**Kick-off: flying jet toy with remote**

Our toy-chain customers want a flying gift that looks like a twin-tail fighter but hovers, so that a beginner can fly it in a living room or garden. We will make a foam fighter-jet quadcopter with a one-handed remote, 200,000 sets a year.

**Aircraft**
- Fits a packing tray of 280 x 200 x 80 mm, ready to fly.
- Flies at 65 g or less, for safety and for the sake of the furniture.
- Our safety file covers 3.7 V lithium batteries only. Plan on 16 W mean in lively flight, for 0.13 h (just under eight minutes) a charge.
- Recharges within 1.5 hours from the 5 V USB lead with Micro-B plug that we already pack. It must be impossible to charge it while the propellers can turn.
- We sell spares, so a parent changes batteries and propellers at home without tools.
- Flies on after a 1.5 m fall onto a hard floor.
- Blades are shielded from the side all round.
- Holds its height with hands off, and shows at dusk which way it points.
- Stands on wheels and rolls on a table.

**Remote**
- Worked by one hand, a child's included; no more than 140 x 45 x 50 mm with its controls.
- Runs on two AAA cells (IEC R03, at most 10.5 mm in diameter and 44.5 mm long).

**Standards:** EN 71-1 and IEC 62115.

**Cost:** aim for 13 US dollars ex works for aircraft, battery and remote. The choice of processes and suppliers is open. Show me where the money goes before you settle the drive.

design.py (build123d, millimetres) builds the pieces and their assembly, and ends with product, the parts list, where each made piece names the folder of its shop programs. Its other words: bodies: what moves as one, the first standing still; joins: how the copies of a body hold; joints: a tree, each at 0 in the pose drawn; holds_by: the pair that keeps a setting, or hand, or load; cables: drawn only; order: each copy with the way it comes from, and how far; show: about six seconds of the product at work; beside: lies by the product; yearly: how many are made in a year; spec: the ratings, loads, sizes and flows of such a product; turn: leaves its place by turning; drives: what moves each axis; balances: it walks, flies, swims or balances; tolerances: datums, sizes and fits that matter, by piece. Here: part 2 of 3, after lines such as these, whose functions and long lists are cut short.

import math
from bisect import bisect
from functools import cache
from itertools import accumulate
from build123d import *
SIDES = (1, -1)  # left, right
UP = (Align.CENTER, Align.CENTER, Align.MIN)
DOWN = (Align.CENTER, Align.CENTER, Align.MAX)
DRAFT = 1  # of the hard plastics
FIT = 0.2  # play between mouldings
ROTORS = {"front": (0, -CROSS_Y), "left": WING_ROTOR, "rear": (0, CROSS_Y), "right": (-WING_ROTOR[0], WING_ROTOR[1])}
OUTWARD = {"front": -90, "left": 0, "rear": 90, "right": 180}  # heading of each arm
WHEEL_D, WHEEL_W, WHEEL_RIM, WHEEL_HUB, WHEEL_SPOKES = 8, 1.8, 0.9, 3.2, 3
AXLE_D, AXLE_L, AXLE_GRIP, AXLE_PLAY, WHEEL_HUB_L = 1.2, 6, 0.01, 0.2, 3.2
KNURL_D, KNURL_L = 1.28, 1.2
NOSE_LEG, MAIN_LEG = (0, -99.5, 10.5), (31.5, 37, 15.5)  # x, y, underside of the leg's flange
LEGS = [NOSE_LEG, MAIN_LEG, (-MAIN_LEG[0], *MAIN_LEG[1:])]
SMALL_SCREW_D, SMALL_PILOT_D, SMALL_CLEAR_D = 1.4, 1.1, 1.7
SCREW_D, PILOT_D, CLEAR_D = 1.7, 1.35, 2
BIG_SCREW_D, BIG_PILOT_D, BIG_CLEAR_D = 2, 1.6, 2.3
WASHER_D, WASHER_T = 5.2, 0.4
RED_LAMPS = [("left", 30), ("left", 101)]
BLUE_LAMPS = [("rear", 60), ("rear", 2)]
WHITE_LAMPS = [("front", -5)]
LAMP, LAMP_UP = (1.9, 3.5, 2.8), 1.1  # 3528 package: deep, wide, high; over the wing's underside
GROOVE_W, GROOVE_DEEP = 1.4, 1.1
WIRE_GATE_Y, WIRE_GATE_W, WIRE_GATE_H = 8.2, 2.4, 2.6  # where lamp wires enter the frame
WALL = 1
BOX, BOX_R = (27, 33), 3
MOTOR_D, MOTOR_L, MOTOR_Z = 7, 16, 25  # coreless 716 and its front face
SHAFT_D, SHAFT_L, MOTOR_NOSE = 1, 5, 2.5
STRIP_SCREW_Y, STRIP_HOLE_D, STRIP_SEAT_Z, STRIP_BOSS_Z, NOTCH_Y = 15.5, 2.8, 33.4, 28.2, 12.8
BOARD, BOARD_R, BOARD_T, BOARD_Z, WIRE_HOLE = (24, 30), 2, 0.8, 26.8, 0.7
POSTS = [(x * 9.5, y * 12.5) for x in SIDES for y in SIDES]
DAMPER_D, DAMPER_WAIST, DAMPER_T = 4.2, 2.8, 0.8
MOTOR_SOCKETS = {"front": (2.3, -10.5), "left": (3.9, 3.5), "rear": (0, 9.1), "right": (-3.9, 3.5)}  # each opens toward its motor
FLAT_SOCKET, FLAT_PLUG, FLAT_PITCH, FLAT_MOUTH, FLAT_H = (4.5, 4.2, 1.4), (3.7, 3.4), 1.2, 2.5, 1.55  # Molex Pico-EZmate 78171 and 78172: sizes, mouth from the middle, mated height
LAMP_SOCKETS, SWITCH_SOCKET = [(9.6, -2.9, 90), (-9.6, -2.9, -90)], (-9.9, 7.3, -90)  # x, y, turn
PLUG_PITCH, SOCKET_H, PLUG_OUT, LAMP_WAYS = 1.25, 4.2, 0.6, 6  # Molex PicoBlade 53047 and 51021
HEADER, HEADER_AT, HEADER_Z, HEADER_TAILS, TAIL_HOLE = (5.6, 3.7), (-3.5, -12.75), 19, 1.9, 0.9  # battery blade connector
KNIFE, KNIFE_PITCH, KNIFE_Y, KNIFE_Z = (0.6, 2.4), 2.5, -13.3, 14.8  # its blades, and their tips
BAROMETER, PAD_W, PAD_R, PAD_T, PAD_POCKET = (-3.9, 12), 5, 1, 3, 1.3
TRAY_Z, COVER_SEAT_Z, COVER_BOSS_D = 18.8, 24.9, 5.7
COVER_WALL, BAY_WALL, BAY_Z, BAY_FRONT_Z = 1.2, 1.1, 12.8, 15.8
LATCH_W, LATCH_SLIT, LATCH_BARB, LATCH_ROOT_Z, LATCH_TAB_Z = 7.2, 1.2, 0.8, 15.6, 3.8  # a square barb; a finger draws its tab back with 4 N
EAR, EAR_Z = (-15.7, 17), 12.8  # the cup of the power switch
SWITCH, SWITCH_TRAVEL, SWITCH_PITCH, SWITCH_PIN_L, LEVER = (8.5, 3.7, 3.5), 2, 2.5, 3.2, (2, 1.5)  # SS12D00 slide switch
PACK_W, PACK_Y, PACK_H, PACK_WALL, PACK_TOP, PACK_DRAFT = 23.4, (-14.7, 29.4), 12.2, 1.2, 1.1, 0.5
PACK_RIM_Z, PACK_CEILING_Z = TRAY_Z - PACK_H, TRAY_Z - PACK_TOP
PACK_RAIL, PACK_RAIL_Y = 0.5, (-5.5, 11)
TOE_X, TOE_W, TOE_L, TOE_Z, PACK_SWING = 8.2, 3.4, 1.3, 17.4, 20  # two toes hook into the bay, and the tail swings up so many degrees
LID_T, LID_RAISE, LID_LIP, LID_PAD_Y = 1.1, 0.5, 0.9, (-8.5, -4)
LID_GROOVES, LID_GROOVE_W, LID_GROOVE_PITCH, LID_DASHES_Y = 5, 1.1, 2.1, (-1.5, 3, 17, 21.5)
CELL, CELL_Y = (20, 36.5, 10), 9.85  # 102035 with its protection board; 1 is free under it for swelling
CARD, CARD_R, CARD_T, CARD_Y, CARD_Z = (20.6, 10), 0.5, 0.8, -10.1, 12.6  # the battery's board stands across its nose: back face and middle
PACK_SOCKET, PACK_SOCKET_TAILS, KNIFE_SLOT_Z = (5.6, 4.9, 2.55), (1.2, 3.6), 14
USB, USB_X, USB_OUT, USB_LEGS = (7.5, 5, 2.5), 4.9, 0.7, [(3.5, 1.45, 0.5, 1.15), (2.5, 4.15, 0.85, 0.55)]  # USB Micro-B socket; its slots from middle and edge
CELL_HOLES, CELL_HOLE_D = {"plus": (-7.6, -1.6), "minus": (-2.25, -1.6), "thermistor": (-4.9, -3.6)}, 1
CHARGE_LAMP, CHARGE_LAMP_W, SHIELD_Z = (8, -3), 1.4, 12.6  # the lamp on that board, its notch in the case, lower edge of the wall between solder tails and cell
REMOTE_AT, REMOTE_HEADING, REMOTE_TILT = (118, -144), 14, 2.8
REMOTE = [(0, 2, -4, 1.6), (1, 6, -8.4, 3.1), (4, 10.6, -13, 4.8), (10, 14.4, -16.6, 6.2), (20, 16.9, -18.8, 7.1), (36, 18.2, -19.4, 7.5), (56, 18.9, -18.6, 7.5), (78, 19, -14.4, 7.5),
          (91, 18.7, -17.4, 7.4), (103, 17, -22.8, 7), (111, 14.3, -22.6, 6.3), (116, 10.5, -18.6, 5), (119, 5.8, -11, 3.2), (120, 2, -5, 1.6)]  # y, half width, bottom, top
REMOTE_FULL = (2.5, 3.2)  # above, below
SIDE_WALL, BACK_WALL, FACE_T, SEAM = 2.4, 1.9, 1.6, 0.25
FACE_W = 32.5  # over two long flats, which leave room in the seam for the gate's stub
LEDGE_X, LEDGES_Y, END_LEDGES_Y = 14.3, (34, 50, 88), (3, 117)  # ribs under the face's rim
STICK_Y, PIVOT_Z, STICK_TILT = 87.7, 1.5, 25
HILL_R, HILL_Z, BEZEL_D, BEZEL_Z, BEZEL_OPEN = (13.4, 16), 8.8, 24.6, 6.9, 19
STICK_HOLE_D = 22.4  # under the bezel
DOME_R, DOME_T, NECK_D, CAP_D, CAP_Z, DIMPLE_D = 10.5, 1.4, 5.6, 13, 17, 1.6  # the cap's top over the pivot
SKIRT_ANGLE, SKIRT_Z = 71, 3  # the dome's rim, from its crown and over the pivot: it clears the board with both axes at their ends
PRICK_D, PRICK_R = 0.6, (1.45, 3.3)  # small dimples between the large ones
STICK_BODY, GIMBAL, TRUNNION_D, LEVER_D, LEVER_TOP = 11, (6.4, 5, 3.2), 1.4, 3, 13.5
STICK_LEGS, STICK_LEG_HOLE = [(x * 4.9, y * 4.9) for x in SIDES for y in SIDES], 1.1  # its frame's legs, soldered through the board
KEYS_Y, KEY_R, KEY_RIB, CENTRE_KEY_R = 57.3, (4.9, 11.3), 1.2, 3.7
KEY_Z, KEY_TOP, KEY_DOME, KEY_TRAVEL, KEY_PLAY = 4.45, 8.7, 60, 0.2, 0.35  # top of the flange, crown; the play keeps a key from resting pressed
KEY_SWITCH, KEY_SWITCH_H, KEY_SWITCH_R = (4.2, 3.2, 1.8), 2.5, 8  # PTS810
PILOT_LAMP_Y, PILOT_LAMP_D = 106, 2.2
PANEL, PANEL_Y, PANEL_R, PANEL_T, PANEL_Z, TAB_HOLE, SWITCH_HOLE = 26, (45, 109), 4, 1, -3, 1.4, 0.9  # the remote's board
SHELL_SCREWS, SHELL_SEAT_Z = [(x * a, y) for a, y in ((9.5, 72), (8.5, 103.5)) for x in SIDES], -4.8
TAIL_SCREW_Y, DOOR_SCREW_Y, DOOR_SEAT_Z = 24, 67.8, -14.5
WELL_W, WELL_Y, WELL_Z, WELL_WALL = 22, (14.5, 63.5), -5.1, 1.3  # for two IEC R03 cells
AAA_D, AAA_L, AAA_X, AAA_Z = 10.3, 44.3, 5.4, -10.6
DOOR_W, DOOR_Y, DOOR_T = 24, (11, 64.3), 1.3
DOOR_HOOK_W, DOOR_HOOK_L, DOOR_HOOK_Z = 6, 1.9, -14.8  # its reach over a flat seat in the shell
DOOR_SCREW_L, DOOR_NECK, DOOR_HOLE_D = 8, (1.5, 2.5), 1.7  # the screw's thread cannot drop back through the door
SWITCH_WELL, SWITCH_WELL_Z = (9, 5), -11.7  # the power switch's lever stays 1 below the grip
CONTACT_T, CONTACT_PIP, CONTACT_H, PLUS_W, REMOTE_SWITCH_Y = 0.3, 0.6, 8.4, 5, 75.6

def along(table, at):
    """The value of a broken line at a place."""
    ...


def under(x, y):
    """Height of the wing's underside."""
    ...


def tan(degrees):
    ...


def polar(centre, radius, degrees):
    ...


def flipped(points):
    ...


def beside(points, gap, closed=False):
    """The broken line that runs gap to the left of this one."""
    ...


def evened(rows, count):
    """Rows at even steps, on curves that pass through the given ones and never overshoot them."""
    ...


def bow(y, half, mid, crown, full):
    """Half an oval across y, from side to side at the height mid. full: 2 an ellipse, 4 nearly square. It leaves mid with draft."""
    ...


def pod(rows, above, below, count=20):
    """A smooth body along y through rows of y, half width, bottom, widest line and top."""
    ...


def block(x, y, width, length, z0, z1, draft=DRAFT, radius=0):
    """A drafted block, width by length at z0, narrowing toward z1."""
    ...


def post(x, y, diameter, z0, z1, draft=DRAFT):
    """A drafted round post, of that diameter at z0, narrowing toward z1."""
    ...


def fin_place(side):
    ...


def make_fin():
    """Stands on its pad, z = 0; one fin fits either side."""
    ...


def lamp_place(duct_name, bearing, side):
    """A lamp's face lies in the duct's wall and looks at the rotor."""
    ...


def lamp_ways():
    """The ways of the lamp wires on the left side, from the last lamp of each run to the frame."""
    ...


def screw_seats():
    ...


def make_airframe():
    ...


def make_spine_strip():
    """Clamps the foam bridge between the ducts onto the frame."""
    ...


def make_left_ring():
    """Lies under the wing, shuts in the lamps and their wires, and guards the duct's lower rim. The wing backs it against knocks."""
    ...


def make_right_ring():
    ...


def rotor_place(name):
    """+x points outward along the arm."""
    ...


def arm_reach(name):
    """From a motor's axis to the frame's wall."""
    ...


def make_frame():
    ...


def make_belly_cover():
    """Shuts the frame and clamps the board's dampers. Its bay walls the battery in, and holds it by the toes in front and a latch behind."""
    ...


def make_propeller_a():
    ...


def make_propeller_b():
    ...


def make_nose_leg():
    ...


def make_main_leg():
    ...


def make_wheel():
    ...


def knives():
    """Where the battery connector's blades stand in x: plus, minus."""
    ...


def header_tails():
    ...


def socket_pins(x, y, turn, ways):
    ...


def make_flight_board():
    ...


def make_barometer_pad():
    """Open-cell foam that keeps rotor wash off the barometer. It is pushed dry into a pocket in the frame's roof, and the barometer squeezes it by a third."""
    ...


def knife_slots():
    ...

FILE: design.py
def make_battery_case():
    """Open below."""
    length, middle, half = PACK_Y[1] - PACK_Y[0], sum(PACK_Y) / 2, PACK_W / 2
    with BuildPart() as part:
        add([block(0, middle, PACK_W, length, TOE_Z, z, PACK_DRAFT, 1.4) for z in (PACK_RIM_Z, TRAY_Z)])
        chamfer(part.edges().group_by(Axis.Z)[-1], 0.3)
        add([block(s * half, sum(PACK_RAIL_Y) / 2, 2 * PACK_RAIL, PACK_RAIL_Y[1] - PACK_RAIL_Y[0], TOE_Z, TRAY_Z) for s in SIDES])
        for s in SIDES:
            with BuildSketch(Plane.YZ.offset(s * TOE_X)):
                root, tip = PACK_Y[0] + 0.4, PACK_Y[0] - TOE_L
                Polygon((root, TRAY_Z), (tip, TRAY_Z - (root - tip) * tan(PACK_SWING)), (tip, TOE_Z), (root, TOE_Z), align=None)
            extrude(amount=TOE_W / 2, both=True)
        add(block(0, middle, PACK_W - 2 * PACK_WALL, length - 2 * PACK_WALL, PACK_CEILING_Z, PACK_RIM_Z - 1, -PACK_DRAFT, 0.5), mode=Mode.SUBTRACT)
        ribs = [(CARD_Y - CARD_T - 0.65, 1.1), (CARD_Y + 0.85, 1.5)]  # before and behind the board
        add([block(s * (half - 1.4), y, 1.6, thick, PACK_CEILING_Z + 0.1, PACK_RIM_Z + LID_LIP + FIT, PACK_DRAFT) for s in SIDES for y, thick in ribs])
        add(block(0, CARD_Y + 1.05, PACK_W - 2 * PACK_WALL - 1, PACK_TOP, PACK_CEILING_Z + 0.1, SHIELD_Z, PACK_DRAFT))  # stops the cell; its leads pass under it
        add(knife_slots(), mode=Mode.SUBTRACT)
        add(block(CHARGE_LAMP[0], PACK_Y[0] + PACK_WALL / 2, CHARGE_LAMP_W, PACK_WALL + 1, CARD_Z + CHARGE_LAMP[1] + 1, PACK_RIM_Z - 1, -DRAFT), mode=Mode.SUBTRACT)
        add(block(USB_X, CARD_Y - CARD_T - USB[2] / 2, USB[0] + 2 * FIT, USB[2] + 2 * FIT, PACK_CEILING_Z, TRAY_Z, -DRAFT, 0.5), mode=Mode.SUBTRACT)
    return part.part


def make_battery_lid():
    """The ribbed face of the battery; its lip is solvent-cemented into the case, and a cross rib backs the board."""
    taper = PACK_H * tan(PACK_DRAFT)
    front, rear, half = PACK_Y[0] + taper, PACK_Y[1] - taper, PACK_W / 2 - taper
    width, length, middle = PACK_W - 2 * PACK_WALL + 0.1, PACK_Y[1] - PACK_Y[0] - 2 * PACK_WALL + 0.1, sum(PACK_Y) / 2
    shoulder, face, band = PACK_RIM_Z - LID_T, PACK_RIM_Z - LID_T - LID_RAISE, (LID_GROOVES + 1) * LID_GROOVE_PITCH / 2 - LID_GROOVE_W / 2
    with BuildPart() as part:
        add(block(0, middle, width, rear - front, PACK_RIM_Z, shoulder, 0, 1))
        fillet(part.edges().group_by(Axis.Z)[0], 0.7)
        with BuildPart() as raised:  # a pad as wide as the case, and the ribbed band that runs from it
            with BuildSketch(Plane.XY.offset(PACK_RIM_Z)):
                side = [(half - 0.8, front), (half, front + 0.8), (half, LID_PAD_Y[0]), (half - 2.6, LID_PAD_Y[0]), (band, LID_PAD_Y[1]), (band, middle + length / 2)]
                Polygon(*side, *flipped(side)[::-1], align=None)
            extrude(amount=face - PACK_RIM_Z)
            chamfer(raised.edges().group_by(Axis.Z)[0], 0.2)
        add(block(0, rear, LATCH_W + 1, 2 * (rear - middle - length / 2), PACK_RIM_Z, face, 0), mode=Mode.SUBTRACT)  # the latch takes the case's own rim
        with BuildSketch(Plane.XY.offset(PACK_RIM_Z)):  # the lip runs along the front and both sides, under the cell's round edges
            with Locations((0, middle)):
                RectangleRounded(width, length, 0.6)
            with Locations((0, middle + WALL)):
                Rectangle(width - 2 * WALL, length, mode=Mode.SUBTRACT)
            with Locations((0, CARD_Y - CARD_T / 2)):
                Rectangle(width - WALL, WALL)
        extrude(amount=LID_LIP)
        with BuildSketch(Plane.XY.offset(face)):
            with Locations((0, (LID_PAD_Y[1] + 1 + rear + 1) / 2)):
                with GridLocations(LID_GROOVE_PITCH, 0, LID_GROOVES, 1):
                    SlotOverall(rear - LID_PAD_Y[1], LID_GROOVE_W, rotation=90)
        extrude(amount=LID_RAISE, mode=Mode.SUBTRACT)
        with BuildSketch(Plane.XY.offset(shoulder)):
            with Locations(*[(s * (band + 1.4), y) for s in SIDES for y in LID_DASHES_Y]):
                SlotOverall(3, 1, rotation=90)
        extrude(amount=0.2, mode=Mode.SUBTRACT)
    return part.part


def pack_socket_tails():
    return [(x, y) for x in knives() for y in PACK_SOCKET_TAILS]


def usb_legs():
    """Middle and size of the four slots for the USB socket's shell."""
    return [(USB_X + s * x, CARD[1] / 2 - back, *size) for x, back, *size in USB_LEGS for s in SIDES]


def make_battery_board():
    """Its +y edge is the battery's top; the sockets stand on its front."""
    with BuildPart() as part:
        with BuildSketch():
            RectangleRounded(*CARD, CARD_R)
            for places, diameter in ((pack_socket_tails(), TAIL_HOLE), (CELL_HOLES.values(), CELL_HOLE_D)):
                with Locations(*places):
                    Circle(diameter / 2, mode=Mode.SUBTRACT)
            for x, y, width, length in usb_legs():
                with Locations((x, y)):
                    SlotOverall(max(width, length), min(width, length), rotation=90 * (length > width), mode=Mode.SUBTRACT)
        extrude(amount=CARD_T)
    return part.part


@cache
def remote_skin():
    return pod([(y, half, low, 0, top) for y, half, low, top in REMOTE], *REMOTE_FULL, 32)


@cache
def remote_room(share=1, gap=0):
    """The room in the back shell, which runs out upward and takes the face. share: of the wall; gap: further in all round."""
    length, widest, side = REMOTE[-1][0], max(row[1] for row in REMOTE), SIDE_WALL * share + gap
    ends, sections = [(0, side), (16, 16), (length - 18, length - 18), (length, length - side)], []
    for y, half, low, _ in evened([(along(ends, y), half * (1 - side / widest), low + min(BACK_WALL, -low / 5) * share, top) for y, half, low, top in REMOTE], 32):
        above = [(half, y, 0), (half + 12 * tan(DRAFT), y, 12)]
        sections.append(Wire([bow(y, half, 0, low, REMOTE_FULL[1]), *Wire.make_polygon(above + flipped(above)[::-1], close=False).edges()]))
    return Solid.make_loft(sections)


def door_outline(gap=0):
    with BuildSketch() as sketch:
        with Locations((0, sum(DOOR_Y) / 2)):
            RectangleRounded(DOOR_W - 2 * gap, DOOR_Y[1] - DOOR_Y[0] - 2 * gap, 2.5 - gap)
        with Locations((0, DOOR_SCREW_Y - 4)):
            SlotCenterToCenter(8, 7.4 - 2 * gap, rotation=90)
        if not gap:  # room for a finger nail
            with Locations((0, DOOR_SCREW_Y + 2.4)):
                Circle(2.2)
    return sketch.sketch


def door_blank(gap=0):
    """What lies under the door's inner face, within its outline."""
    with BuildPart() as part:
        extrude(door_outline(gap).moved(Pos(0, 0, -25)), amount=16)
        add(remote_skin().moved(Pos(0, 0, DOOR_T)), mode=Mode.SUBTRACT)
    return part.part


def hook_window(more=0):
    """The door's hook goes in here."""
    return block(0, (DOOR_Y[0] + WELL_Y[0]) / 2 + 0.4, DOOR_HOOK_W + 0.6 + more, WELL_Y[0] - DOOR_Y[0] + 0.4 + more, DOOR_HOOK_Z + 2.4 + more, -19, -4)


def hook_seat(more=0):
    """The flat inside the shell that the door's hook bears on."""
    return block(0, DOOR_Y[0] - DOOR_HOOK_L / 2, DOOR_HOOK_W + 0.6 + more, DOOR_HOOK_L + 0.8 + more, DOOR_HOOK_Z - more, DOOR_HOOK_Z + 2.4, -DRAFT)


def switch_well(more=0):
    return block(0, REMOTE_SWITCH_Y + 0.4, SWITCH_WELL[0] + 2 * more, SWITCH_WELL[1] + 2 * more, SWITCH_WELL_Z + more, -20, -DRAFT, 1.9 + more)


def back_hollows(more=0):
    """Cell well, window for the door's hook, switch well and screw wells, all open to the back."""
    return [block(0, sum(WELL_Y) / 2, WELL_W + 2 * more, WELL_Y[1] - WELL_Y[0] + 2 * more, WELL_Z + more, -30, -0.6, 0.6), hook_window(more), switch_well(more),
            post(0, DOOR_SCREW_Y, 6.6 + more, DOOR_SEAT_Z + WALL + more, -30, -DRAFT), *[post(x, y, 4.2 + 2 * more, SHELL_SEAT_Z + more, -30, -DRAFT) for x, y in SHELL_SCREWS]]


def contact_tabs():
    return [(s * AAA_X, WELL_Y[1] - CONTACT_T / 2) for s in SIDES]


@cache
def make_remote_back():
    with BuildPart() as part:
        add(remote_skin())
        with BuildPart(mode=Mode.SUBTRACT):
            add(remote_room())
            add(block(0, sum(WELL_Y) / 2, WELL_W + 2 * WELL_WALL, WELL_Y[1] - WELL_Y[0] + 2 * WELL_WALL, WELL_Z + WELL_WALL, -30, -0.6, 1.5), mode=Mode.SUBTRACT)
            add([post(x, y, 6.6, PANEL_Z, -30, -DRAFT) for x, y in SHELL_SCREWS], mode=Mode.SUBTRACT)
            add([post(0, DOOR_SCREW_Y, 9.4, DOOR_SEAT_Z + WALL + WELL_WALL, -30, -DRAFT), post(0, DOOR_SCREW_Y, 4.4, WELL_Z - 0.4, -30, -DRAFT)], mode=Mode.SUBTRACT)
            add([block(0, DOOR_SCREW_Y - 2.5, 1.2, 3, WELL_Z - 0.4, -30, -0.6), switch_well(1.1)], mode=Mode.SUBTRACT)
            add([block(0, y, WELL_W - 2, 1.2, PANEL_Z, WELL_Z + 1, 0) for y in (PANEL_Y[0] + 2, KEYS_Y)], mode=Mode.SUBTRACT)  # ribs under the keys
            with BuildPart(mode=Mode.SUBTRACT):  # ribs under the face's rim
                add([block(s * (LEDGE_X + 2), y, 4, WALL, 6, -20, -0.5) for s in SIDES for y in LEDGES_Y] + [block(0, y, WALL, 4.4, 6, -20, -0.5) for y in END_LEDGES_Y])
                add(remote_skin().moved(Pos(0, 0, -FACE_T - 0.1)), mode=Mode.INTERSECT)
        add([*back_hollows(), hook_seat()], mode=Mode.SUBTRACT)
        add([block(AAA_X + s * (PLUS_W / 2 + 0.7), WELL_Y[1] - 0.4, 1.2, 2, WELL_Z + 0.1, AAA_Z - 2, 0.6) for s in SIDES])  # only a cell's plus nub reaches between these to the contact
        add(door_blank(), mode=Mode.SUBTRACT)
        add([post(x, y, BIG_CLEAR_D, 0, -10, 0) for x, y in [*SHELL_SCREWS, (0, TAIL_SCREW_Y)]], mode=Mode.SUBTRACT)
        add(post(0, DOOR_SCREW_Y, BIG_PILOT_D, PANEL_Z - 1, -20, 0), mode=Mode.SUBTRACT)
        add([block(x, y - 0.35, 2, 1, 0, -8, 0) for x, y in contact_tabs()], mode=Mode.SUBTRACT)
        add(block(0, REMOTE_SWITCH_Y, LEVER[0] + SWITCH_TRAVEL + 0.8, LEVER[1] + 0.8, -10, -20, 0), mode=Mode.SUBTRACT)
    return part.part


@cache
def make_cell_door():
    with BuildPart() as part:
        add(door_blank(FIT))
        add(remote_skin(), mode=Mode.INTERSECT)
        add(post(0, DOOR_SCREW_Y, 6.2, DOOR_SEAT_Z + WALL, DOOR_SEAT_Z - 1.5, 0))
        add([post(0, DOOR_SCREW_Y, 4.2, DOOR_SEAT_Z, -20, 0), post(0, DOOR_SCREW_Y, DOOR_HOLE_D, 0, -20, 0)], mode=Mode.SUBTRACT)
        with BuildSketch(Plane.YZ):  # the hook that holds its tail in the shell
            y, z, tip = DOOR_Y[0] + FIT + 0.1, DOOR_HOOK_Z + 0.1, DOOR_Y[0] - DOOR_HOOK_L
            Polygon((y, z - 1.5), (y + 1.2, z - 1.7), (y + 1.15, z + 1.2), (tip, z + 1.1), (tip, z + 0.3), (tip + 0.3, z), (y, z), align=None)
        extrude(amount=DOOR_HOOK_W / 2, both=True)
    return part.part


def key_sector(inner, outer, rib):
    """The outline of the key toward +x, between two ribs."""
    with BuildSketch() as sketch:
        Circle(outer)
        Circle(inner, mode=Mode.SUBTRACT)
        apex = rib / math.sqrt(2)
        Polygon((apex, 0), (apex + 15, -15), (apex + 15, 15), align=None, mode=Mode.INTERSECT)
    return sketch.sketch


@cache
def make_remote_face():
    inside = remote_skin().moved(Pos(0, 0, -FACE_T))
    with BuildPart() as part:
        add(remote_skin())
        with BuildSketch(Plane.XZ.offset(-STICK_Y)):  # the hill round the stick
            with BuildLine():
                flank = RadiusArc((HILL_R[0], HILL_Z), (HILL_R[1], HILL_Z - 4.2), -12)
                Polyline(flank @ 1, (0, HILL_Z - 4.2), (0, HILL_Z), flank @ 0)
            make_face()
        revolve(axis=Axis((0, STICK_Y, 0), (0, 0, 1)))
        add(remote_room(1, SEAM), mode=Mode.INTERSECT)
        add(inside, mode=Mode.SUBTRACT)
        Box(FACE_W, 2 * REMOTE[-1][0], 2 * HILL_Z + 2, mode=Mode.INTERSECT)
        add(post(0, KEYS_Y, 2 * KEY_R[1] + 2.4, KEY_Z + KEY_PLAY, KEY_Z + 1.75, 0))  # flat stop for the keys' flanges
        for x, y, foot, top in [*[(x, y, PANEL_Z + PANEL_T, 5.7) for x, y in SHELL_SCREWS], (0, TAIL_SCREW_Y, WELL_Z + WELL_WALL, 6.4)]:
            add(post(x, y, 2 * BIG_SCREW_D, foot, top, -0.7))
            add(post(x, y, BIG_PILOT_D, foot, top - 0.7, 0.7), mode=Mode.SUBTRACT)
        add([post(0, STICK_Y, BEZEL_D + FIT, BEZEL_Z, 12, 0), post(0, STICK_Y, STICK_HOLE_D, 0, 12, 0), post(0, PILOT_LAMP_Y, PILOT_LAMP_D, 0, 12, 0)], mode=Mode.SUBTRACT)
        with BuildSketch(Pos(0, KEYS_Y, KEY_Z)):
            Circle(CENTRE_KEY_R)
            with PolarLocations(0, 4):
                add(key_sector(*KEY_R, KEY_RIB))
        extrude(amount=5, mode=Mode.SUBTRACT)
    return part.part


def make_stick_bezel():
    """Its axis is z; it stands on z = 0."""
    high = HILL_Z - BEZEL_Z
    with BuildPart() as part:
        with BuildSketch(Plane.XZ):
            r = BEZEL_D / 2
            Polygon((0, 0), (r - 0.3, 0), (r, 0.3), (r, high), (r - 0.3, high + 0.3), (r - 1, high + 0.3), (r - 1.4, high - 0.4), (BEZEL_OPEN / 2 - 0.2, 1), (0, 1), align=None)
        revolve(axis=Axis.Z)
        with BuildSketch():
            RectangleRounded(BEZEL_OPEN, BEZEL_OPEN, 7.5)
        extrude(amount=5, mode=Mode.SUBTRACT)
    return part.part


def stick_lever_outline(gap=0):
    """A round lever with one flat."""
    with BuildSketch() as sketch:
        Circle(LEVER_D / 2 + gap)
        with Locations((LEVER_D - 0.4 + gap, 0)):
            Rectangle(LEVER_D, LEVER_D, mode=Mode.SUBTRACT)
    return sketch.sketch


def make_stick_cap():
    """Dome, neck and dimpled head; the origin is the stick's pivot."""
    rim, skirt, head, neck, inner, socket = SKIRT_ANGLE, SKIRT_Z, CAP_D / 2, NECK_D / 2, DOME_R - DOME_T, 6
    on_dome = lambda radius, angle: polar((0, 0), radius, 90 - angle)
    crown = lambda r: CAP_Z - 0.9 * (r / head) ** 2
    with BuildPart() as part:
        with BuildSketch(Plane.XZ):
            with BuildLine():
                outside = ThreePointArc(on_dome(DOME_R, rim), on_dome(DOME_R, 50), on_dome(DOME_R, 20))
                waist = ThreePointArc(outside @ 1, (neck, 11.8), (neck + 1.2, CAP_Z - 3.2))
                Polyline(waist @ 1, (head, CAP_Z - 2.4), (head, crown(head) - 0.3), (head - 0.3, crown(head - 0.3)))
                ThreePointArc((head - 0.3, crown(head - 0.3)), (head / 2, crown(head / 2)), (0, CAP_Z))
                hollow = ThreePointArc(on_dome(inner, 16), on_dome(inner, 50), (math.sqrt(inner ** 2 - skirt ** 2), skirt))
                Polyline((0, CAP_Z), (0, socket), (2.3, socket), hollow @ 0)
                Polyline(hollow @ 1, ((outside @ 0).X, skirt), outside @ 0)
            make_face()
        revolve(axis=Axis.Z)
        loft([stick_lever_outline(gap).moved(Pos(0, 0, z)) for gap, z in ((0.06, socket - 0.5), (-0.04, LEVER_TOP))], ruled=True, mode=Mode.SUBTRACT)
        add(Solid.make_cone(LEVER_D / 2 + 0.3, LEVER_D / 2 - 0.5, 0.8, Plane.XY.offset(socket)), mode=Mode.SUBTRACT)
        for radius, count in ((0, 1), (2.5, 6), (4.8, 12)):
            add([post(*polar((0, 0), radius, 360 * k / count), DIMPLE_D, crown(radius) - 0.8, CAP_Z + 1, 0) for k in range(count)], mode=Mode.SUBTRACT)
        add([post(*polar((0, 0), radius, 60 * k + 30), PRICK_D, crown(radius) - 0.3, CAP_Z + 1, 0) for radius in PRICK_R for k in range(6)], mode=Mode.SUBTRACT)
    return part.part


def key(outline, hollow, flange, stem_x):
    """A hollow key with a flange under the face and a stem down to its switch; the origin is the middle of the key pad."""
    with BuildPart() as part:
        extrude(outline.moved(Pos(0, 0, KEY_Z)), amount=KEY_TOP - KEY_Z + 0.5, taper=DRAFT)
        with Locations((0, 0, KEY_TOP - KEY_DOME)):
            Sphere(KEY_DOME, rotation=(0, 90, 0), mode=Mode.INTERSECT)
        chamfer(part.faces().sort_by(Axis.Z)[-1].edges(), 0.3)
        extrude(flange.moved(Pos(0, 0, KEY_Z)), amount=-WALL)
        extrude(hollow.moved(Pos(0, 0, KEY_Z - WALL)), amount=3.15, mode=Mode.SUBTRACT)
        add(post(stem_x, 0, 1.7, PANEL_Z + PANEL_T + KEY_SWITCH_H, KEY_Z + 2.35, -DRAFT))
    return part.part


def make_arrow_key():
    inner, outer, rib = KEY_R[0] + FIT, KEY_R[1] - FIT, KEY_RIB + 2 * FIT
    with BuildPart() as part:
        add(key(key_sector(inner, outer, rib), key_sector(inner + WALL, outer - WALL, rib + 2 * WALL), key_sector(inner, outer + 1, rib), KEY_SWITCH_R))
        with BuildSketch(Pos(KEY_SWITCH_R, 0, KEY_TOP - 0.9)):
            RegularPolygon(1.4, 3)
        extrude(amount=2, mode=Mode.SUBTRACT)
    return part.part


def make_centre_key():
    disc = lambda radius: Face(Wire.make_circle(radius))
    return key(disc(CENTRE_KEY_R - FIT), disc(CENTRE_KEY_R - FIT - WALL), disc(KEY_R[0] - 0.3), 0)


def remote_switch_pins():
    return [(k * SWITCH_PITCH, REMOTE_SWITCH_Y) for k in (-1, 0, 1)]


def stick_legs():
    return [(x, STICK_Y + y) for x, y in STICK_LEGS]


def make_remote_board():
    with BuildPart() as part:
        with BuildSketch():
            with Locations((0, sum(PANEL_Y) / 2)):
                RectangleRounded(PANEL, PANEL_Y[1] - PANEL_Y[0], PANEL_R)
            for places, diameter in ((SHELL_SCREWS, BIG_CLEAR_D), (contact_tabs(), TAB_HOLE), (remote_switch_pins(), SWITCH_HOLE), (stick_legs(), STICK_LEG_HOLE)):
                with Locations(*places):
                    Circle(diameter / 2, mode=Mode.SUBTRACT)
        extrude(amount=PANEL_T)
    return part.part


# Bought parts


def tapping_screw(diameter, length, washer=0, neck=None):
    """Pan head with a cross recess; with a washer, a flanged head; neck: diameter and length of a plain shank under the head."""
    r, base = diameter / 2, WASHER_T if washer else 0
    top = base + diameter * (0.55 if washer else 0.83)
    with BuildPart() as part:
        with BuildSketch(Plane.XZ):
            flange = [(washer / 2, 0), (washer / 2, base)] if washer else []
            shank = [(r, -neck[1]), (neck[0] / 2, -neck[1]), (neck[0] / 2, 0)] if neck else [(r, 0)]
            Polygon((0, -length), (0.15, -length), (r, 1.6 * r - length), *shank, *flange, (1.88 * r, base), (1.88 * r, (base + top) / 2), (1.3 * r, top), (0, top), align=None)
        revolve(axis=Axis.Z)
        with BuildSketch(Plane.XY.offset(top)):
            Rectangle(diameter * 1.1, 0.4)
            Rectangle(0.4, diameter * 1.1)
        extrude(amount=-0.7, mode=Mode.SUBTRACT)
    return part.part


def make_motor_can():
    """Winding, magnet, brushes and bushes are left out."""
    with BuildPart() as part:
        Cylinder(MOTOR_D / 2, MOTOR_L, align=DOWN)
        fillet(part.edges().group_by(Axis.Z)[-1], 0.4)
        Cylinder(MOTOR_NOSE / 2, 0.5, align=UP)
        with Locations((0, 0, -MOTOR_L)):
            Cylinder(MOTOR_D / 2 - 0.5, 0.8, mode=Mode.SUBTRACT)
        with Locations((0, 0, 0.5)):
            Hole(SHAFT_D / 2 + 0.03, MOTOR_L - 1.5)
    return part.part


def make_motor_shaft():
    with BuildPart() as part:
        with Locations((0, 0, SHAFT_L)):
            Cylinder(SHAFT_D / 2, SHAFT_L + MOTOR_L - 3, align=DOWN)
        chamfer(part.edges().group_by(Axis.Z)[-1], 0.1)
    return part.part


def make_axle():
    with BuildPart() as part:
        Cylinder(AXLE_D / 2, AXLE_L, align=UP)
        chamfer(part.edges().group_by(Axis.Z)[0], 0.1)
        with Locations((0, 0, AXLE_L)):
            Cylinder(KNURL_D / 2, KNURL_L, align=DOWN)
    return part.part


def make_lamp():
    """Its window looks to -x."""
    with BuildPart() as part:
        Box(*LAMP, align=(Align.MIN, Align.CENTER, Align.MIN))
        with BuildSketch(Plane.YZ):
            with Locations((0, LAMP[2] / 2)):
                Circle(1.2)
        extrude(amount=-0.3)
    return part.part


def make_damper():
    """A grommet as it sits, its flanges squeezed from 1.0."""
    with BuildPart() as part:
        Cylinder(DAMPER_WAIST / 2, BOARD_T, align=UP)
        with Locations((0, 0, -DAMPER_T), (0, 0, BOARD_T)):
            Cylinder(DAMPER_D / 2, DAMPER_T, align=UP)
        Hole(SCREW_D / 2 + 0.05)
    return part.part


def plug_outline(ways, more=0):
    """Keyed by two cut corners."""
    w, near, far = (ways - 1) * PLUG_PITCH / 2 + 1.1 + more, -0.75 - more, 1.65 + more
    half = [(w, near), (w, far - 0.6), (w - 0.6, far)]
    return Face(Wire.make_polygon(half + flipped(half)[::-1]))


def socket(ways):
    """Hangs under a board whose underside is z = 0."""
    with BuildPart() as part:
        with Locations((0, 0.45, 0)):
            Box((ways - 1) * PLUG_PITCH + 3, 3.2, SOCKET_H, align=DOWN)
        extrude(plug_outline(ways).moved(Pos(0, 0, -0.9)), amount=-SOCKET_H, mode=Mode.SUBTRACT)
        with Locations(*socket_pins(0, 0, 0, ways)):
            Cylinder(0.16, 1.8, align=UP)
    return part.part


def plug(ways):
    with BuildPart() as part:
        extrude(plug_outline(ways, 0.01).moved(Pos(0, 0, -0.9)), amount=0.9 - SOCKET_H - PLUG_OUT)
    return part.part


def make_motor_socket():
    """Hangs under a board whose underside is z = 0; the plug is pressed up into it, and its leads leave toward +x."""
    with BuildPart() as part:
        with Locations((FLAT_MOUTH, 0, 0)):
            Box(*FLAT_SOCKET, align=(Align.MAX, Align.CENTER, Align.MAX))
        add(block(FLAT_MOUTH - FLAT_SOCKET[0] / 2, 0, *[size - 0.02 for size in FLAT_PLUG], -0.3, -FLAT_H, 0), mode=Mode.SUBTRACT)
        add(block(FLAT_MOUTH, 0, 2, FLAT_PITCH + 0.9, -0.5, -FLAT_H, 0), mode=Mode.SUBTRACT)
    return part.part


def make_motor_plug():
    with BuildPart() as part:
        add(block(FLAT_MOUTH - FLAT_SOCKET[0] / 2, 0, *FLAT_PLUG, -0.3, -FLAT_H, 0))
    return part.part


def make_battery_header():
    """Two blades in a tall insulator, which reaches down into the cover's tray."""
    with BuildPart() as part:
        add([block(x, KNIFE_Y, *KNIFE, HEADER_Z, KNIFE_Z, 0) for x in knives()])
        chamfer(part.edges().filter_by(Axis.X).group_by(Axis.Z)[0], 0.5)
        add(block(*HEADER_AT, *HEADER, HEADER_Z, BOARD_Z, 0))
        add([block(x, y, KNIFE[0], 0.5, BOARD_Z, BOARD_Z + BOARD_T + 0.8, 0) for x, y in header_tails()])
    return part.part

def make_battery_socket():
    """In the frame of the battery's board. The blades enter from the top or the front; the spring leaves in the slots are left out."""
    top, floor = CARD[1] / 2, KNIFE_SLOT_Z - CARD_Z
    with BuildPart() as part:
        add(block(HEADER_AT[0], top - PACK_SOCKET[1] / 2, *PACK_SOCKET[:2], CARD_T, CARD_T + PACK_SOCKET[2], 0))
        add([block(x, (top + floor) / 2, KNIFE[0], top - floor, CARD_T + 0.4, CARD_T + PACK_SOCKET[2], 0) for x in knives()], mode=Mode.SUBTRACT)
        add([block(x, y, 0.6, 0.4, CARD_T, -0.4, 0) for x, y in pack_socket_tails()])
    return part.part


def make_charge_socket():
    """USB Micro-B, in the frame of the battery's board; its shell takes the plug one way only."""
    width, length, high = USB
    with BuildPart() as part:
        for wall, depth, mode in ((0, length, Mode.ADD), (0.3, 3.6, Mode.SUBTRACT)):
            with BuildSketch(Plane((USB_X, CARD[1] / 2 + USB_OUT, CARD_T), (1, 0, 0), (0, -1, 0))):
                side = [(width / 2 - 0.9 - wall / 2, wall), (width / 2 - wall, 1 + wall / 2), (width / 2 - wall, high - wall)]
                Polygon(*side, *flipped(side)[::-1], align=None)
            extrude(amount=depth, mode=mode)
        add(block(USB_X, CARD[1] / 2 + USB_OUT - 2.4, 5, 2.8, CARD_T + 1.3, CARD_T + 1.9, 0))
        add([block(x, y, 0.3, 0.3, CARD_T + 1.2, 0, 0) for x, y, *_ in usb_legs()])
    return part.part


def make_flight_cell():
    with BuildPart() as part:
        Box(*CELL, align=DOWN)
        fillet(part.edges().filter_by(Axis.Y), 1.5)
    return part.part


def make_switch_body():
    with BuildPart() as part:
        Box(*SWITCH, align=UP)
        with Locations((0, 0, SWITCH[2])):
            Box(LEVER[0] + SWITCH_TRAVEL, LEVER[1] + FIT, 2, mode=Mode.SUBTRACT)
        with GridLocations(SWITCH_PITCH, 0, 3, 1):
            Box(0.6, 0.4, SWITCH_PIN_L, align=DOWN)
    return part.part


def switch_lever(length):
    """At the end where the switch is on."""
    with BuildPart() as part:
        with Locations((-SWITCH_TRAVEL / 2, 0, SWITCH[2] - 0.95)):
            Box(*LEVER, length + 0.95, align=UP)
    return part.part


def make_key_switch():
    with BuildPart() as part:
        Box(*KEY_SWITCH, align=UP)
        with Locations((0, 0, KEY_SWITCH[2])):
            Hole(1.15, KEY_SWITCH[2] - 1)
    return part.part


def make_key_button():
    with BuildPart() as part:
        with Locations((0, 0, KEY_SWITCH_H)):
            Cylinder(1.1, KEY_SWITCH_H - 1 - KEY_TRAVEL, align=DOWN)
    return part.part


def make_stick_base():
    """The origin is the pivot. Frame with four legs and two potentiometers, without the centring spring."""
    foot = PANEL_Z + PANEL_T - PIVOT_Z
    with BuildPart() as part:
        add([block(0, 0, STICK_BODY, STICK_BODY, foot, 2.5, 0), block(STICK_BODY / 2 + 1, 0, 2, 7, foot, 2.4, 0), block(0, STICK_BODY / 2 + 1, 7, 2, foot, 2.4, 0)])
        add([block(x, y, 0.8, 0.4, foot, foot - PANEL_T - 0.8, 0) for x, y in STICK_LEGS])
        Cylinder(3.1, GIMBAL[0] + 0.1, rotation=(0, 90, 0), mode=Mode.SUBTRACT)
        Cylinder(TRUNNION_D / 2 + 0.02, STICK_BODY - 0.9, rotation=(0, 90, 0), mode=Mode.SUBTRACT)
        window = LEVER_D / math.cos(math.radians(STICK_TILT)) + 2.4 * tan(STICK_TILT) + 0.04
        add(block(0, 0, window + 0.9, window, 1.2, 3, -STICK_TILT), mode=Mode.SUBTRACT)
    return part.part


def make_stick_gimbal():
    with BuildPart() as part:
        Box(*GIMBAL)
        Cylinder(TRUNNION_D / 2, STICK_BODY - 1, rotation=(0, 90, 0))
        Box(LEVER_D / math.cos(math.radians(STICK_TILT)) + GIMBAL[2] * tan(STICK_TILT), LEVER_D + 0.1, GIMBAL[2], mode=Mode.SUBTRACT)
        Cylinder(TRUNNION_D / 2 + 0.02, GIMBAL[1], rotation=(90, 0, 0), mode=Mode.SUBTRACT)
    return part.part


def make_stick_lever():
    with BuildPart() as part:
        with Locations((0, 0, -1.2)):
            Cylinder(LEVER_D / 2, 5.5, align=UP)
        Cylinder(TRUNNION_D / 2, GIMBAL[1], rotation=(90, 0, 0))
        extrude(stick_lever_outline(), amount=LEVER_TOP)
    return part.part


def make_aaa_cell():
    with BuildPart() as part:
        Cylinder(AAA_D / 2, AAA_L - 1.2, align=UP)
        chamfer(part.edges().filter_by(GeomType.CIRCLE), 0.4)
        Cylinder(1.85, AAA_L, align=UP)
    return part.part


def cell_contact(pips, springs, width, tab):
    """A plate on the plane y = 0 with pips and conical springs toward -y; z is the remote's."""
    squeezed = WELL_Y[1] - WELL_Y[0] - 2 * CONTACT_T - CONTACT_PIP - AAA_L  # 6 when free
    with BuildPart() as part:
        add(block(0, -CONTACT_T / 2, width, CONTACT_T, WELL_Z, WELL_Z - CONTACT_H, 0))
        if tab:
            add(block(0, -CONTACT_T / 2, 1.2, CONTACT_T, WELL_Z, PANEL_Z + PANEL_T + 0.8, 0))
        toward = lambda x: Plane((x, -CONTACT_T, AAA_Z), z_dir=(0, -1, 0))
        for x in pips:
            add(Solid.make_cone(2, 1.4, CONTACT_PIP, toward(x)))
        for x in springs:
            add(Solid.make_cone(2.8, 1.8, squeezed, toward(x)))
            add(Solid.make_cone(2.4, 1.4, squeezed, toward(x)), mode=Mode.SUBTRACT)
    return part.part


# Places
FLOOR_TILT = Rot(REMOTE_TILT, 0, 0)
IN_REMOTE = Pos(*REMOTE_AT, -min(y * math.sin(math.radians(REMOTE_TILT)) + low * math.cos(math.radians(REMOTE_TILT)) for y, _, low, _ in evened(REMOTE, 200))) * Rot(0, 0, REMOTE_HEADING) * FLOOR_TILT
OVER = Rot(180, 0, 0)
PROP_ANGLES = {"front": 40, "left": 35, "rear": 20, "right": 50}
ON_PIVOT = IN_REMOTE * Pos(0, STICK_Y, PIVOT_Z)
KEY_TURNS = [IN_REMOTE * Pos(0, KEYS_Y, 0) * Rot(0, 0, 90 * k) for k in range(4)]
KEY_SWITCHES = [turn * Pos(KEY_SWITCH_R, 0, PANEL_Z + PANEL_T) * Rot(0, 0, 90) for turn in KEY_TURNS] + [IN_REMOTE * Pos(0, KEYS_Y, PANEL_Z + PANEL_T)]
POWER_SWITCH = Pos(*EAR, EAR_Z + COVER_WALL + SWITCH[2]) * Rot(0, 0, 90) * OVER
REMOTE_SWITCH = IN_REMOTE * Pos(0, REMOTE_SWITCH_Y, PANEL_Z) * OVER
ON_CARD = Pos(0, CARD_Y, CARD_Z) * Rot(90, 0, 0)
CLOCKWISE, ANTICLOCKWISE = ("front", "rear"), ("left", "right")  # seen from above: motors and propellers A, and B
under_board = lambda x, y, turn: Pos(x, y, BOARD_Z) * Rot(0, 0, turn)
motor_socket_place = lambda name: under_board(*MOTOR_SOCKETS[name], OUTWARD[name])
lamp_places = lambda lamps: [lamp_place(*lamp, side) for lamp in lamps for side in SIDES]

if __name__ == "__main__":
    can_a, can_b, shaft_a, shaft_b = make_motor_can(), make_motor_can(), make_motor_shaft(), make_motor_shaft()
    fin, prop_a, prop_b, wheel, axle, main_leg = make_fin(), make_propeller_a(), make_propeller_b(), make_wheel(), make_axle(), make_main_leg()
    red_lamp, blue_lamp, white_lamp, damper, motor_socket, motor_plug, lamp_socket, lamp_plug = make_lamp(), make_lamp(), make_lamp(), make_damper(), make_motor_socket(), make_motor_plug(), socket(LAMP_WAYS), plug(LAMP_WAYS)
    wing_screw, strip_screw, frame_screw, shell_screw = tapping_screw(SCREW_D, 5, WASHER_D), tapping_screw(SMALL_SCREW_D, 5), tapping_screw(SCREW_D, 7), tapping_screw(BIG_SCREW_D, 8)
    arrow_key, key_switch, key_button, aaa_cell = make_arrow_key(), make_key_switch(), make_key_button(), make_aaa_cell()
    spin = lambda name: Pos(ROTORS[name]) * Rot(0, 0, PROP_ANGLES[name])
    assembly = Compound(children=[
        Pos() * make_airframe(),  # Airframe-1
        *[fin_place(side) * fin for side in SIDES],  # Fin
        Pos() * make_spine_strip(),  # Spine strip-1
        Pos() * make_left_ring(),  # Left duct ring-1
        Pos() * make_right_ring(),  # Right duct ring-1
        *[Pos(seat) * wing_screw for seat in screw_seats() + flipped(screw_seats())],  # Wing screw
        *[place * red_lamp for place in lamp_places(RED_LAMPS)],  # Red lamp
        *[place * blue_lamp for place in lamp_places(BLUE_LAMPS)],  # Blue lamp
        *[place * white_lamp for place in lamp_places(WHITE_LAMPS)],  # White lamp
        Pos() * make_frame(),  # Frame-1
        *[Pos(0, s * STRIP_SCREW_Y, STRIP_SEAT_Z) * strip_screw for s in SIDES],  # Strip screw
        *[Pos(*ROTORS[name], MOTOR_Z) * can_a for name in CLOCKWISE],  # Motor can A
        *[Pos(*ROTORS[name], MOTOR_Z) * can_b for name in ANTICLOCKWISE],  # Motor can B
        *[Pos(*ROTORS[name], MOTOR_Z) * shaft_a for name in CLOCKWISE],  # Motor shaft A
        *[Pos(*ROTORS[name], MOTOR_Z) * shaft_b for name in ANTICLOCKWISE],  # Motor shaft B
        *[spin(name) * prop_a for name in CLOCKWISE],  # Propeller A
        *[spin(name) * prop_b for name in ANTICLOCKWISE],  # Propeller B
        Pos(0, 0, BOARD_Z) * make_flight_board(),  # Flight board-1
        *[Pos(x, y, BOARD_Z) * damper for x, y in POSTS],  # Board damper
        Pos(*BAROMETER, BOARD_Z + BOARD_T) * make_barometer_pad(),  # Barometer pad-1
        *[motor_socket_place(name) * motor_socket for name in ROTORS],  # Motor socket
        *[motor_socket_place(name) * motor_plug for name in ROTORS],  # Motor plug
        *[under_board(*place) * lamp_socket for place in LAMP_SOCKETS],  # Lamp socket
        *[under_board(*place) * lamp_plug for place in LAMP_SOCKETS],  # Lamp plug
        under_board(*SWITCH_SOCKET) * socket(2),  # Switch socket-1
        under_board(*SWITCH_SOCKET) * plug(2),  # Switch plug-1
        Pos() * make_battery_header(),  # Battery header-1
        Pos() * make_belly_cover(),  # Belly cover-1
        *[Pos(x, y, COVER_SEAT_Z) * OVER * frame_screw for x, y in POSTS],  # Cover screw
        POWER_SWITCH * make_switch_body(),  # Power switch-1
        POWER_SWITCH * switch_lever(4),  # Power switch lever-1
        Pos() * make_battery_case(),  # Battery case-1
        Pos() * make_battery_lid(),  # Battery lid-1
        ON_CARD * make_battery_board(),  # Battery board-1
        ON_CARD * make_battery_socket(),  # Battery socket-1
        ON_CARD * make_charge_socket(),  # Charge socket-1
        Pos(0, CELL_Y, PACK_CEILING_Z - 0.1) * make_flight_cell(),  # Flight cell-1
        Pos(NOSE_LEG[:2]) * make_nose_leg(),  # Nose leg-1
        *[Pos(x, y) * main_leg for x, y, _ in LEGS[1:]],  # Main leg
        *[Pos(x, y, WHEEL_D / 2) * Rot(0, 90, 0) * wheel for x, y, _ in LEGS],  # Wheel
        *[Pos(x - AXLE_L / 2, y, WHEEL_D / 2) * Rot(0, 90, 0) * axle for x, y, _ in LEGS],  # Axle
        IN_REMOTE * make_remote_back(),  # Remote back-1
        IN_REMOTE * make_remote_face(),  # Remote face-1
        IN_REMOTE * Pos(0, STICK_Y, BEZEL_Z) * make_stick_bezel(),  # Stick bezel-1
        IN_REMOTE * Pos(0, 0, PANEL_Z) * make_remote_board(),  # Remote board-1
        ON_PIVOT * make_stick_base(),  # Stick base-1
        ON_PIVOT * make_stick_gimbal(),  # Stick gimbal-1
        ON_PIVOT * make_stick_lever(),  # Stick lever-1
        ON_PIVOT * make_stick_cap(),  # Stick cap-1
        *[turn * arrow_key for turn in KEY_TURNS],  # Arrow key
        IN_REMOTE * Pos(0, KEYS_Y, 0) * make_centre_key(),  # Centre key-1
        *[place * key_switch for place in KEY_SWITCHES],  # Key switch
        *[place * key_button for place in KEY_SWITCHES],  # Key switch button
        REMOTE_SWITCH * make_switch_body(),  # Remote switch-1
        REMOTE_SWITCH * switch_lever(7),  # Remote switch lever-1
        *[IN_REMOTE * Pos(place) * OVER * shell_screw for place in [*[(x, y, SHELL_SEAT_Z) for x, y in SHELL_SCREWS], (0, TAIL_SCREW_Y, WELL_Z)]],  # Remote screw
        IN_REMOTE * Pos(AAA_X, WELL_Y[1], 0) * cell_contact([0], [], PLUS_W, True),  # Plus contact-1
        IN_REMOTE * Pos(-AAA_X, WELL_Y[1], 0) * cell_contact([], [0], 8, True),  # Minus contact-1
        IN_REMOTE * Pos(0, WELL_Y[0], 0) * Rot(0, 0, 180) * cell_contact([AAA_X], [-AAA_X], WELL_W - 1.2, False),  # Bridge contact-1
        IN_REMOTE * Pos(AAA_X, WELL_Y[1] - CONTACT_T - CONTACT_PIP - AAA_L, AAA_Z) * Rot(-90, 0, 0) * aaa_cell,  # AAA cell-1
        IN_REMOTE * Pos(-AAA_X, WELL_Y[0] + CONTACT_T + CONTACT_PIP + AAA_L, AAA_Z) * Rot(90, 0, 0) * aaa_cell,  # AAA cell-2
        IN_REMOTE * make_cell_door(),  # Cell door-1
        IN_REMOTE * Pos(0, DOOR_SCREW_Y, DOOR_SEAT_Z) * OVER * tapping_screw(BIG_SCREW_D, DOOR_SCREW_L, neck=DOOR_NECK),  # Door screw-1
    ])


FIXED = "airframe and remote case"


def point(place, *local):
    return [round(v, 3) for v in (place * Pos(*local)).position]


def way(place, *local):
    return [round(v, 5) for v in (place * Pos(*local)).position - place.position]


def copies(name, count, first=1):
    return [f"{name}-{k}" for k in range(first, first + count)]


def cable(points, diameter, colour):
    pts = [Vector(*p) for p in points]
    heading = lambda k: pts[min(k + 1, len(pts) - 1)] - pts[max(k - 1, 0)]
    return {"d": diameter, "finish": f"{colour} pvc", "through": [[FIXED, [round(v, 2) for v in p], [round(v, 3) for v in heading(k).normalized()]] for k, p in enumerate(pts)]}


PLUG_Z = BOARD_Z - SOCKET_H - PLUG_OUT


def motor_lead(name, pole):
    """From the motor's foot, along the arm's channel, and up into its plug. The plus lead, pole 1, lands on the socket's pin 1."""
    place, plug_place = rotor_place(name), motor_socket_place(name)
    aside = (place.inverse() * plug_place).position.Y  # the front leads pass beside the battery connector's insulator
    run = [(0.5, MOTOR_Z - MOTOR_L + 0.4), (0.7, 7.8), (3.2, 6.2), (5.8, 8), (6.3, 13), (7, 18), (10.5, 21.4), (15.5, 22.3), (arm_reach(name) + 0.8, 22.3)]
    inside = [point(place, -arm_reach(name) - 2.5, 0.5 * aside + pole * 0.5, 23), *[point(plug_place, FLAT_MOUTH + out, pole * FLAT_PITCH / 2, z) for out, z in ((1.8, -1.5), (0.2, -0.95), (-0.4, -0.9))]]
    return [point(place, -s, pole * (0.42 if s > 8 else FLAT_PITCH / 2), z) for s, z in run] + inside


LAMP_RUNS = {"front": WHITE_LAMPS, "red": RED_LAMPS, "rear": BLUE_LAMPS}  # in the order of their ways in a plug; one harness fits either side


def lamp_lead(run, side, pole):
    """Along the foam's groove, through the frame's gate and up into a way of its own in the plug."""
    flat = beside(lamp_ways()[run], pole * 0.25)
    rise, gate = (-0.5 if run == "rear" else 0), math.copysign(WIRE_GATE_Y, flat[-1][1])
    points = [(x, y, under(x, y) + GROOVE_DEEP / 2) for x, y in flat[:-4]] + [(x, y, z + rise) for (x, y), z in zip(flat[-4:], (25.4, 24.4, 23.4, 22.9))]
    x, y = socket_pins(*LAMP_SOCKETS[SIDES.index(side)], LAMP_WAYS)[2 * list(LAMP_RUNS).index(run) + (pole < 0)]
    inside = [(BOX[0] / 2 - WALL / 2, gate + pole * 0.25, 22.7 + rise), (11.8, 0.85 * gate, 22 + rise)] + [(11.7, 2, 21.2 + rise)] * (run != "front")
    return [(side * u, v, z) for u, v, z in points + inside] + [(x + side * 1.2, y, 20.6), (x, y, PLUG_Z)]


def lamp_links(run, side, pole):
    """The lamps of a run come on a made-up harness, in parallel: its lead is soldered to the back of each."""
    lead, joints = lamp_lead(run, side, pole), []
    for lamp in LAMP_RUNS[run]:
        pad = Vector(point(lamp_place(*lamp, side), LAMP[0], 0, 0.2 + 0.2 * pole))
        joints.append(min(range(len(lead)), key=lambda k: (pad - lead[k]).length))
        lead[joints[-1]] = tuple(pad)
    return [lead[a:b + 1] for a, b in zip(joints, [*joints[1:], len(lead) - 1])]


def switch_lead(way):
    """50 long, with a loop in the tray: it is plugged in while the cover hangs 25 below."""
    x, y = socket_pins(*SWITCH_SOCKET, 2)[way]
    apart = 0.5 * (way - 0.5)
    loop = [(-13, WIRE_GATE_Y + apart, 21.5), (-11.2, 8.7, 20.8), (-3, 8.6, 21.2), (2.5, 6, 21.2), (3, 0.5, 21.2), (-2, -1, 21.2), (-6, 3, 21.2)]
    return [point(POWER_SWITCH, (way - 1) * SWITCH_PITCH, 0, 0.6 - SWITCH_PIN_L), (EAR[0] + 1.1, 13.6 + way, 20.8), (-14.2, 12.2, 21.4), (-14.1, 9.6, 21.4),
            *[(u, v, z + apart) for u, v, z in loop], (x + 1.4, y, 20.7), (x, y, PLUG_Z)]


def cell_lead(name):
    """From the cell's protection board, across the gap behind the battery's board, and through its hole."""
    (x, y), gap = CELL_HOLES[name], CARD_Y - CELL_Y + CELL[1] / 2
    return [point(ON_CARD, x + 3.6, y, gap), point(ON_CARD, x + 2.6, y, gap / 2), point(ON_CARD, x + 1, y, gap / 2), point(ON_CARD, x, y, 0)]


made = lambda folder, material, finish: {"folder": folder, "material": material, "finish": finish}
bought = lambda name, material, finish, grams, **more: {"bought": name, "material": material, "finish": finish, "grams": grams, **more}
FOAM, BLACK, GRAPHITE = "#86898d plastic", "#1c1c1e plastic", "#3c3d40 plastic"
MOTOR_A, MOTOR_B = (f"coreless motor 7 x 16, shaft 1, 3.7 V, 46000 rpm, {hand}" for hand in ("clockwise (red plus, blue minus)", "anticlockwise (white plus, black minus)"))
STICK = "low-profile thumb stick 11 x 11, two 10 k potentiometers, centring spring"
TACT = "tactile switch PTS810, 4.2 x 3.2 x 2.5, 1.6 N"
SHORT_SWITCH, LONG_SWITCH = (f"slide switch SS12D00G{n}, one pole, two positions, 0.3 A" for n in (4, 7))
CANS, SHAFTS, PROPELLERS = (dict(zip(CLOCKWISE + ANTICLOCKWISE, copies(f"{piece} A", 2) + copies(f"{piece} B", 2))) for piece in ("Motor can", "Motor shaft", "Propeller"))
KEYS = dict(zip(("right key", "forward key", "left key", "back key", "centre key"), [*copies("Arrow key", 4), "Centre key-1"]))
WHEELS = ("nose wheel", "left wheel", "right wheel")
LEG_COPIES = ["Nose leg-1", *copies("Main leg", 2)]
LAMP_COPIES = copies("Red lamp", 4) + copies("Blue lamp", 4) + copies("White lamp", 2)
SOCKETS, PLUGS = ([*copies(f"Motor {half}", 4), *copies(f"Lamp {half}", 2), f"Switch {half}-1"] for half in ("socket", "plug"))
PACK_SOCKETS = ["Battery socket-1", "Charge socket-1"]
CONTACTS = ["Plus contact-1", "Minus contact-1", "Bridge contact-1"]
REMOTE_COPIES = ["Remote back-1", "Remote face-1", "Stick bezel-1", "Remote board-1", "Stick base-1", "Stick gimbal-1", "Stick lever-1", "Stick cap-1", *KEYS.values(), *copies("Key switch", 5),
                 *copies("Key switch button", 5), "Remote switch-1", "Remote switch lever-1", *copies("Remote screw", 5), *CONTACTS, *copies("AAA cell", 2), "Cell door-1", "Door screw-1"]
ABOVE, BELOW, FACE_SIDE, BACK_SIDE = [0, 0, 1], [0, 0, -1], way(IN_REMOTE, 0, 0, 1), way(IN_REMOTE, 0, 0, -1)
put = lambda names, side, travel=20: {"put": names, "from": side, "travel": travel}
turns = lambda degrees: {f"{name} rotor": degrees for name in ROTORS}

product = {
    "name": "Foam fighter jet quadcopter toy with remote",
    "yearly": 200000,
    "pieces": {
        "Airframe": made("airframe", "foam", FOAM),
        "Fin": made("fin", "foam", FOAM),
        "Spine strip": made("spine_strip", "ABS", GRAPHITE),
        "Left duct ring": made("left_duct_ring", "ABS", BLACK),
        "Right duct ring": made("right_duct_ring", "ABS", BLACK),
        "Frame": made("frame", "PP", BLACK),
        "Belly cover": made("belly_cover", "ABS", BLACK),
        "Propeller A": made("propeller_a", "PA6", GRAPHITE),
        "Propeller B": made("propeller_b", "PA6", GRAPHITE),
        "Nose leg": made("nose_leg", "ABS", BLACK),
        "Main leg": made("main_leg", "ABS", BLACK),
        "Wheel": made("wheel", "acetal (POM)", BLACK),
        "Flight board": made("flight_board", "FR4", "green"),
        "Barometer pad": made("barometer_pad", "foam", "black foam"),
        "Battery case": made("battery_case", "ABS", BLACK),
        "Battery lid": made("battery_lid", "ABS", BLACK),
        "Battery board": made("battery_board", "FR4", "green"),
        "Remote back": made("remote_back", "ABS", GRAPHITE),
        "Remote face": made("remote_face", "ABS", GRAPHITE),
        "Cell door": made("cell_door", "ABS", GRAPHITE),
        "Stick bezel": made("stick_bezel", "ABS", BLACK),
        "Stick cap": made("stick_cap", "ABS", BLACK),
        "Arrow key": made("arrow_key", "ABS", GRAPHITE),
        "Centre key": made("centre_key", "ABS", GRAPHITE),
        "Remote board": made("remote_board", "FR4", "green"),
        "Wing screw": bought("flange-head thread-forming screw 1.7 x 5", "steel", "nickel", 0.18, threads=[{"male": True, "d": SCREW_D, "pitch": -0.765, "from": [0, 0, 0], "to": [0, 0, -5]}]),
        "Strip screw": {"bought": "TAPPING 1.4x5", "finish": "blackened steel"},
        "Cover screw": {"bought": "TAPPING 1.7x7", "finish": "blackened steel"},
        "Remote screw": {"bought": "TAPPING 2x8"},
        "Door screw": bought("captive thread-forming screw 2 x 8, neck 1.5 x 2.5", "steel", "nickel", 0.25,
                             threads=[{"male": True, "d": BIG_SCREW_D, "pitch": -0.9, "from": [0, 0, -DOOR_NECK[1]], "to": [0, 0, -DOOR_SCREW_L]}]),
        "Axle": bought("toy axle 1.2 x 6, knurled at one end", "stainless steel", "steel", 0.05),
        "Motor can A": bought(MOTOR_A, "steel, nickel plated", "nickel", 2.5),
        "Motor can B": bought(MOTOR_B, "steel, nickel plated", "nickel", 2.5),
        "Motor shaft A": bought(MOTOR_A, "stainless steel", "steel", 0.15),
        "Motor shaft B": bought(MOTOR_B, "stainless steel", "steel", 0.15),
        "Red lamp": bought("wired LED 3528, red, 2 V 20 mA", "epoxy", "#ff2a18 plastic", 0.03),
        "Blue lamp": bought("wired LED 3528, blue, 2.9 V 20 mA", "epoxy", "#2a38ff plastic", 0.03),
        "White lamp": bought("wired LED 3528, white, 2.9 V 20 mA", "epoxy", "#f4f6ff plastic", 0.03),
        "Board damper": bought("silicone damper grommet for a 0.8 board, hole 2.8", "silicone", "black rubber", 0.025),
        "Motor socket": bought("socket Molex Pico-EZmate 78171, 2 ways, 1.2 pitch, 2.5 A", "LCP", "white plastic", 0.04),
        "Motor plug": bought("plug Molex Pico-EZmate 78172, 2 ways, 1.2 pitch, 2.5 A", "LCP", "black plastic", 0.03),
        "Lamp socket": bought("socket Molex PicoBlade 53047, 6 ways, 1.25 pitch", "PA6", "white plastic", 0.13),
        "Lamp plug": bought("plug Molex PicoBlade 51021, 6 ways, 1.25 pitch", "PA6", "white plastic", 0.09),
        "Switch socket": bought("socket Molex PicoBlade 53047, 2 ways, 1.25 pitch", "PA6", "white plastic", 0.05),
        "Switch plug": bought("plug Molex PicoBlade 51021, 2 ways, 1.25 pitch", "PA6", "white plastic", 0.04),
        "Battery header": bought("battery blade connector, 2 blades, 2.5 pitch, 10 A", "brass and PA6", "black plastic", 0.4),
        "Battery socket": bought("battery blade socket, 2 ways, 2.5 pitch, top or side entry, 10 A", "phosphor bronze and PA6", "black plastic", 0.2),
        "Charge socket": bought("USB Micro-B socket Amphenol 10118194, 1.8 A", "stainless steel and LCP", "steel", 0.2),
        "Flight cell": bought("lithium polymer pouch cell 102035, 3.7 V, 700 mAh, 15 C, with protection board and thermistor", "foil pouch, lithium polymer", "silver foil", 14.5),
        "Power switch": bought(SHORT_SWITCH, "zinc steel", "zinc steel", 0.24),
        "Power switch lever": bought(SHORT_SWITCH, "pom", "black plastic", 0.04),
        "Remote switch": bought(LONG_SWITCH, "zinc steel", "zinc steel", 0.24),
        "Remote switch lever": bought(LONG_SWITCH, "pom", "black plastic", 0.06),
        "Stick base": bought(STICK, "steel and PA6", "zinc steel", 2),
        "Stick gimbal": bought(STICK, "pom", "white plastic", 0.1),
        "Stick lever": bought(STICK, "pom", "black plastic", 0.25),
        "Key switch": bought(TACT, "PA6", "black plastic", 0.05),
        "Key switch button": bought(TACT, "pom", "grey plastic", 0.01),
        "Plus contact": bought("AAA battery contact, pip and solder tab", "nickel-plated steel", "nickel", 0.2),
        "Minus contact": bought("AAA battery contact, conical spring 6 free and solder tab", "nickel-plated spring steel", "nickel", 0.3),
        "Bridge contact": bought("AAA double battery contact, pip and conical spring 6 free", "nickel-plated spring steel", "nickel", 0.55),
        "AAA cell": {"bought": "CELL AAA"},
    },
    "bodies": {
        FIXED: ["Airframe-1"],
        **{f"{name} rotor": [SHAFTS[name], PROPELLERS[name]] for name in ROTORS},
        **{name: [f"Wheel-{k}"] for k, name in enumerate(WHEELS, 1)},
        "power lever": ["Power switch lever-1"],
        "remote lever": ["Remote switch lever-1"],
        "gimbal": ["Stick gimbal-1"],
        "stick": ["Stick lever-1", "Stick cap-1"],
        **{name: [copy, f"Key switch button-{k}"] for k, (name, copy) in enumerate(KEYS.items(), 1)},
    },
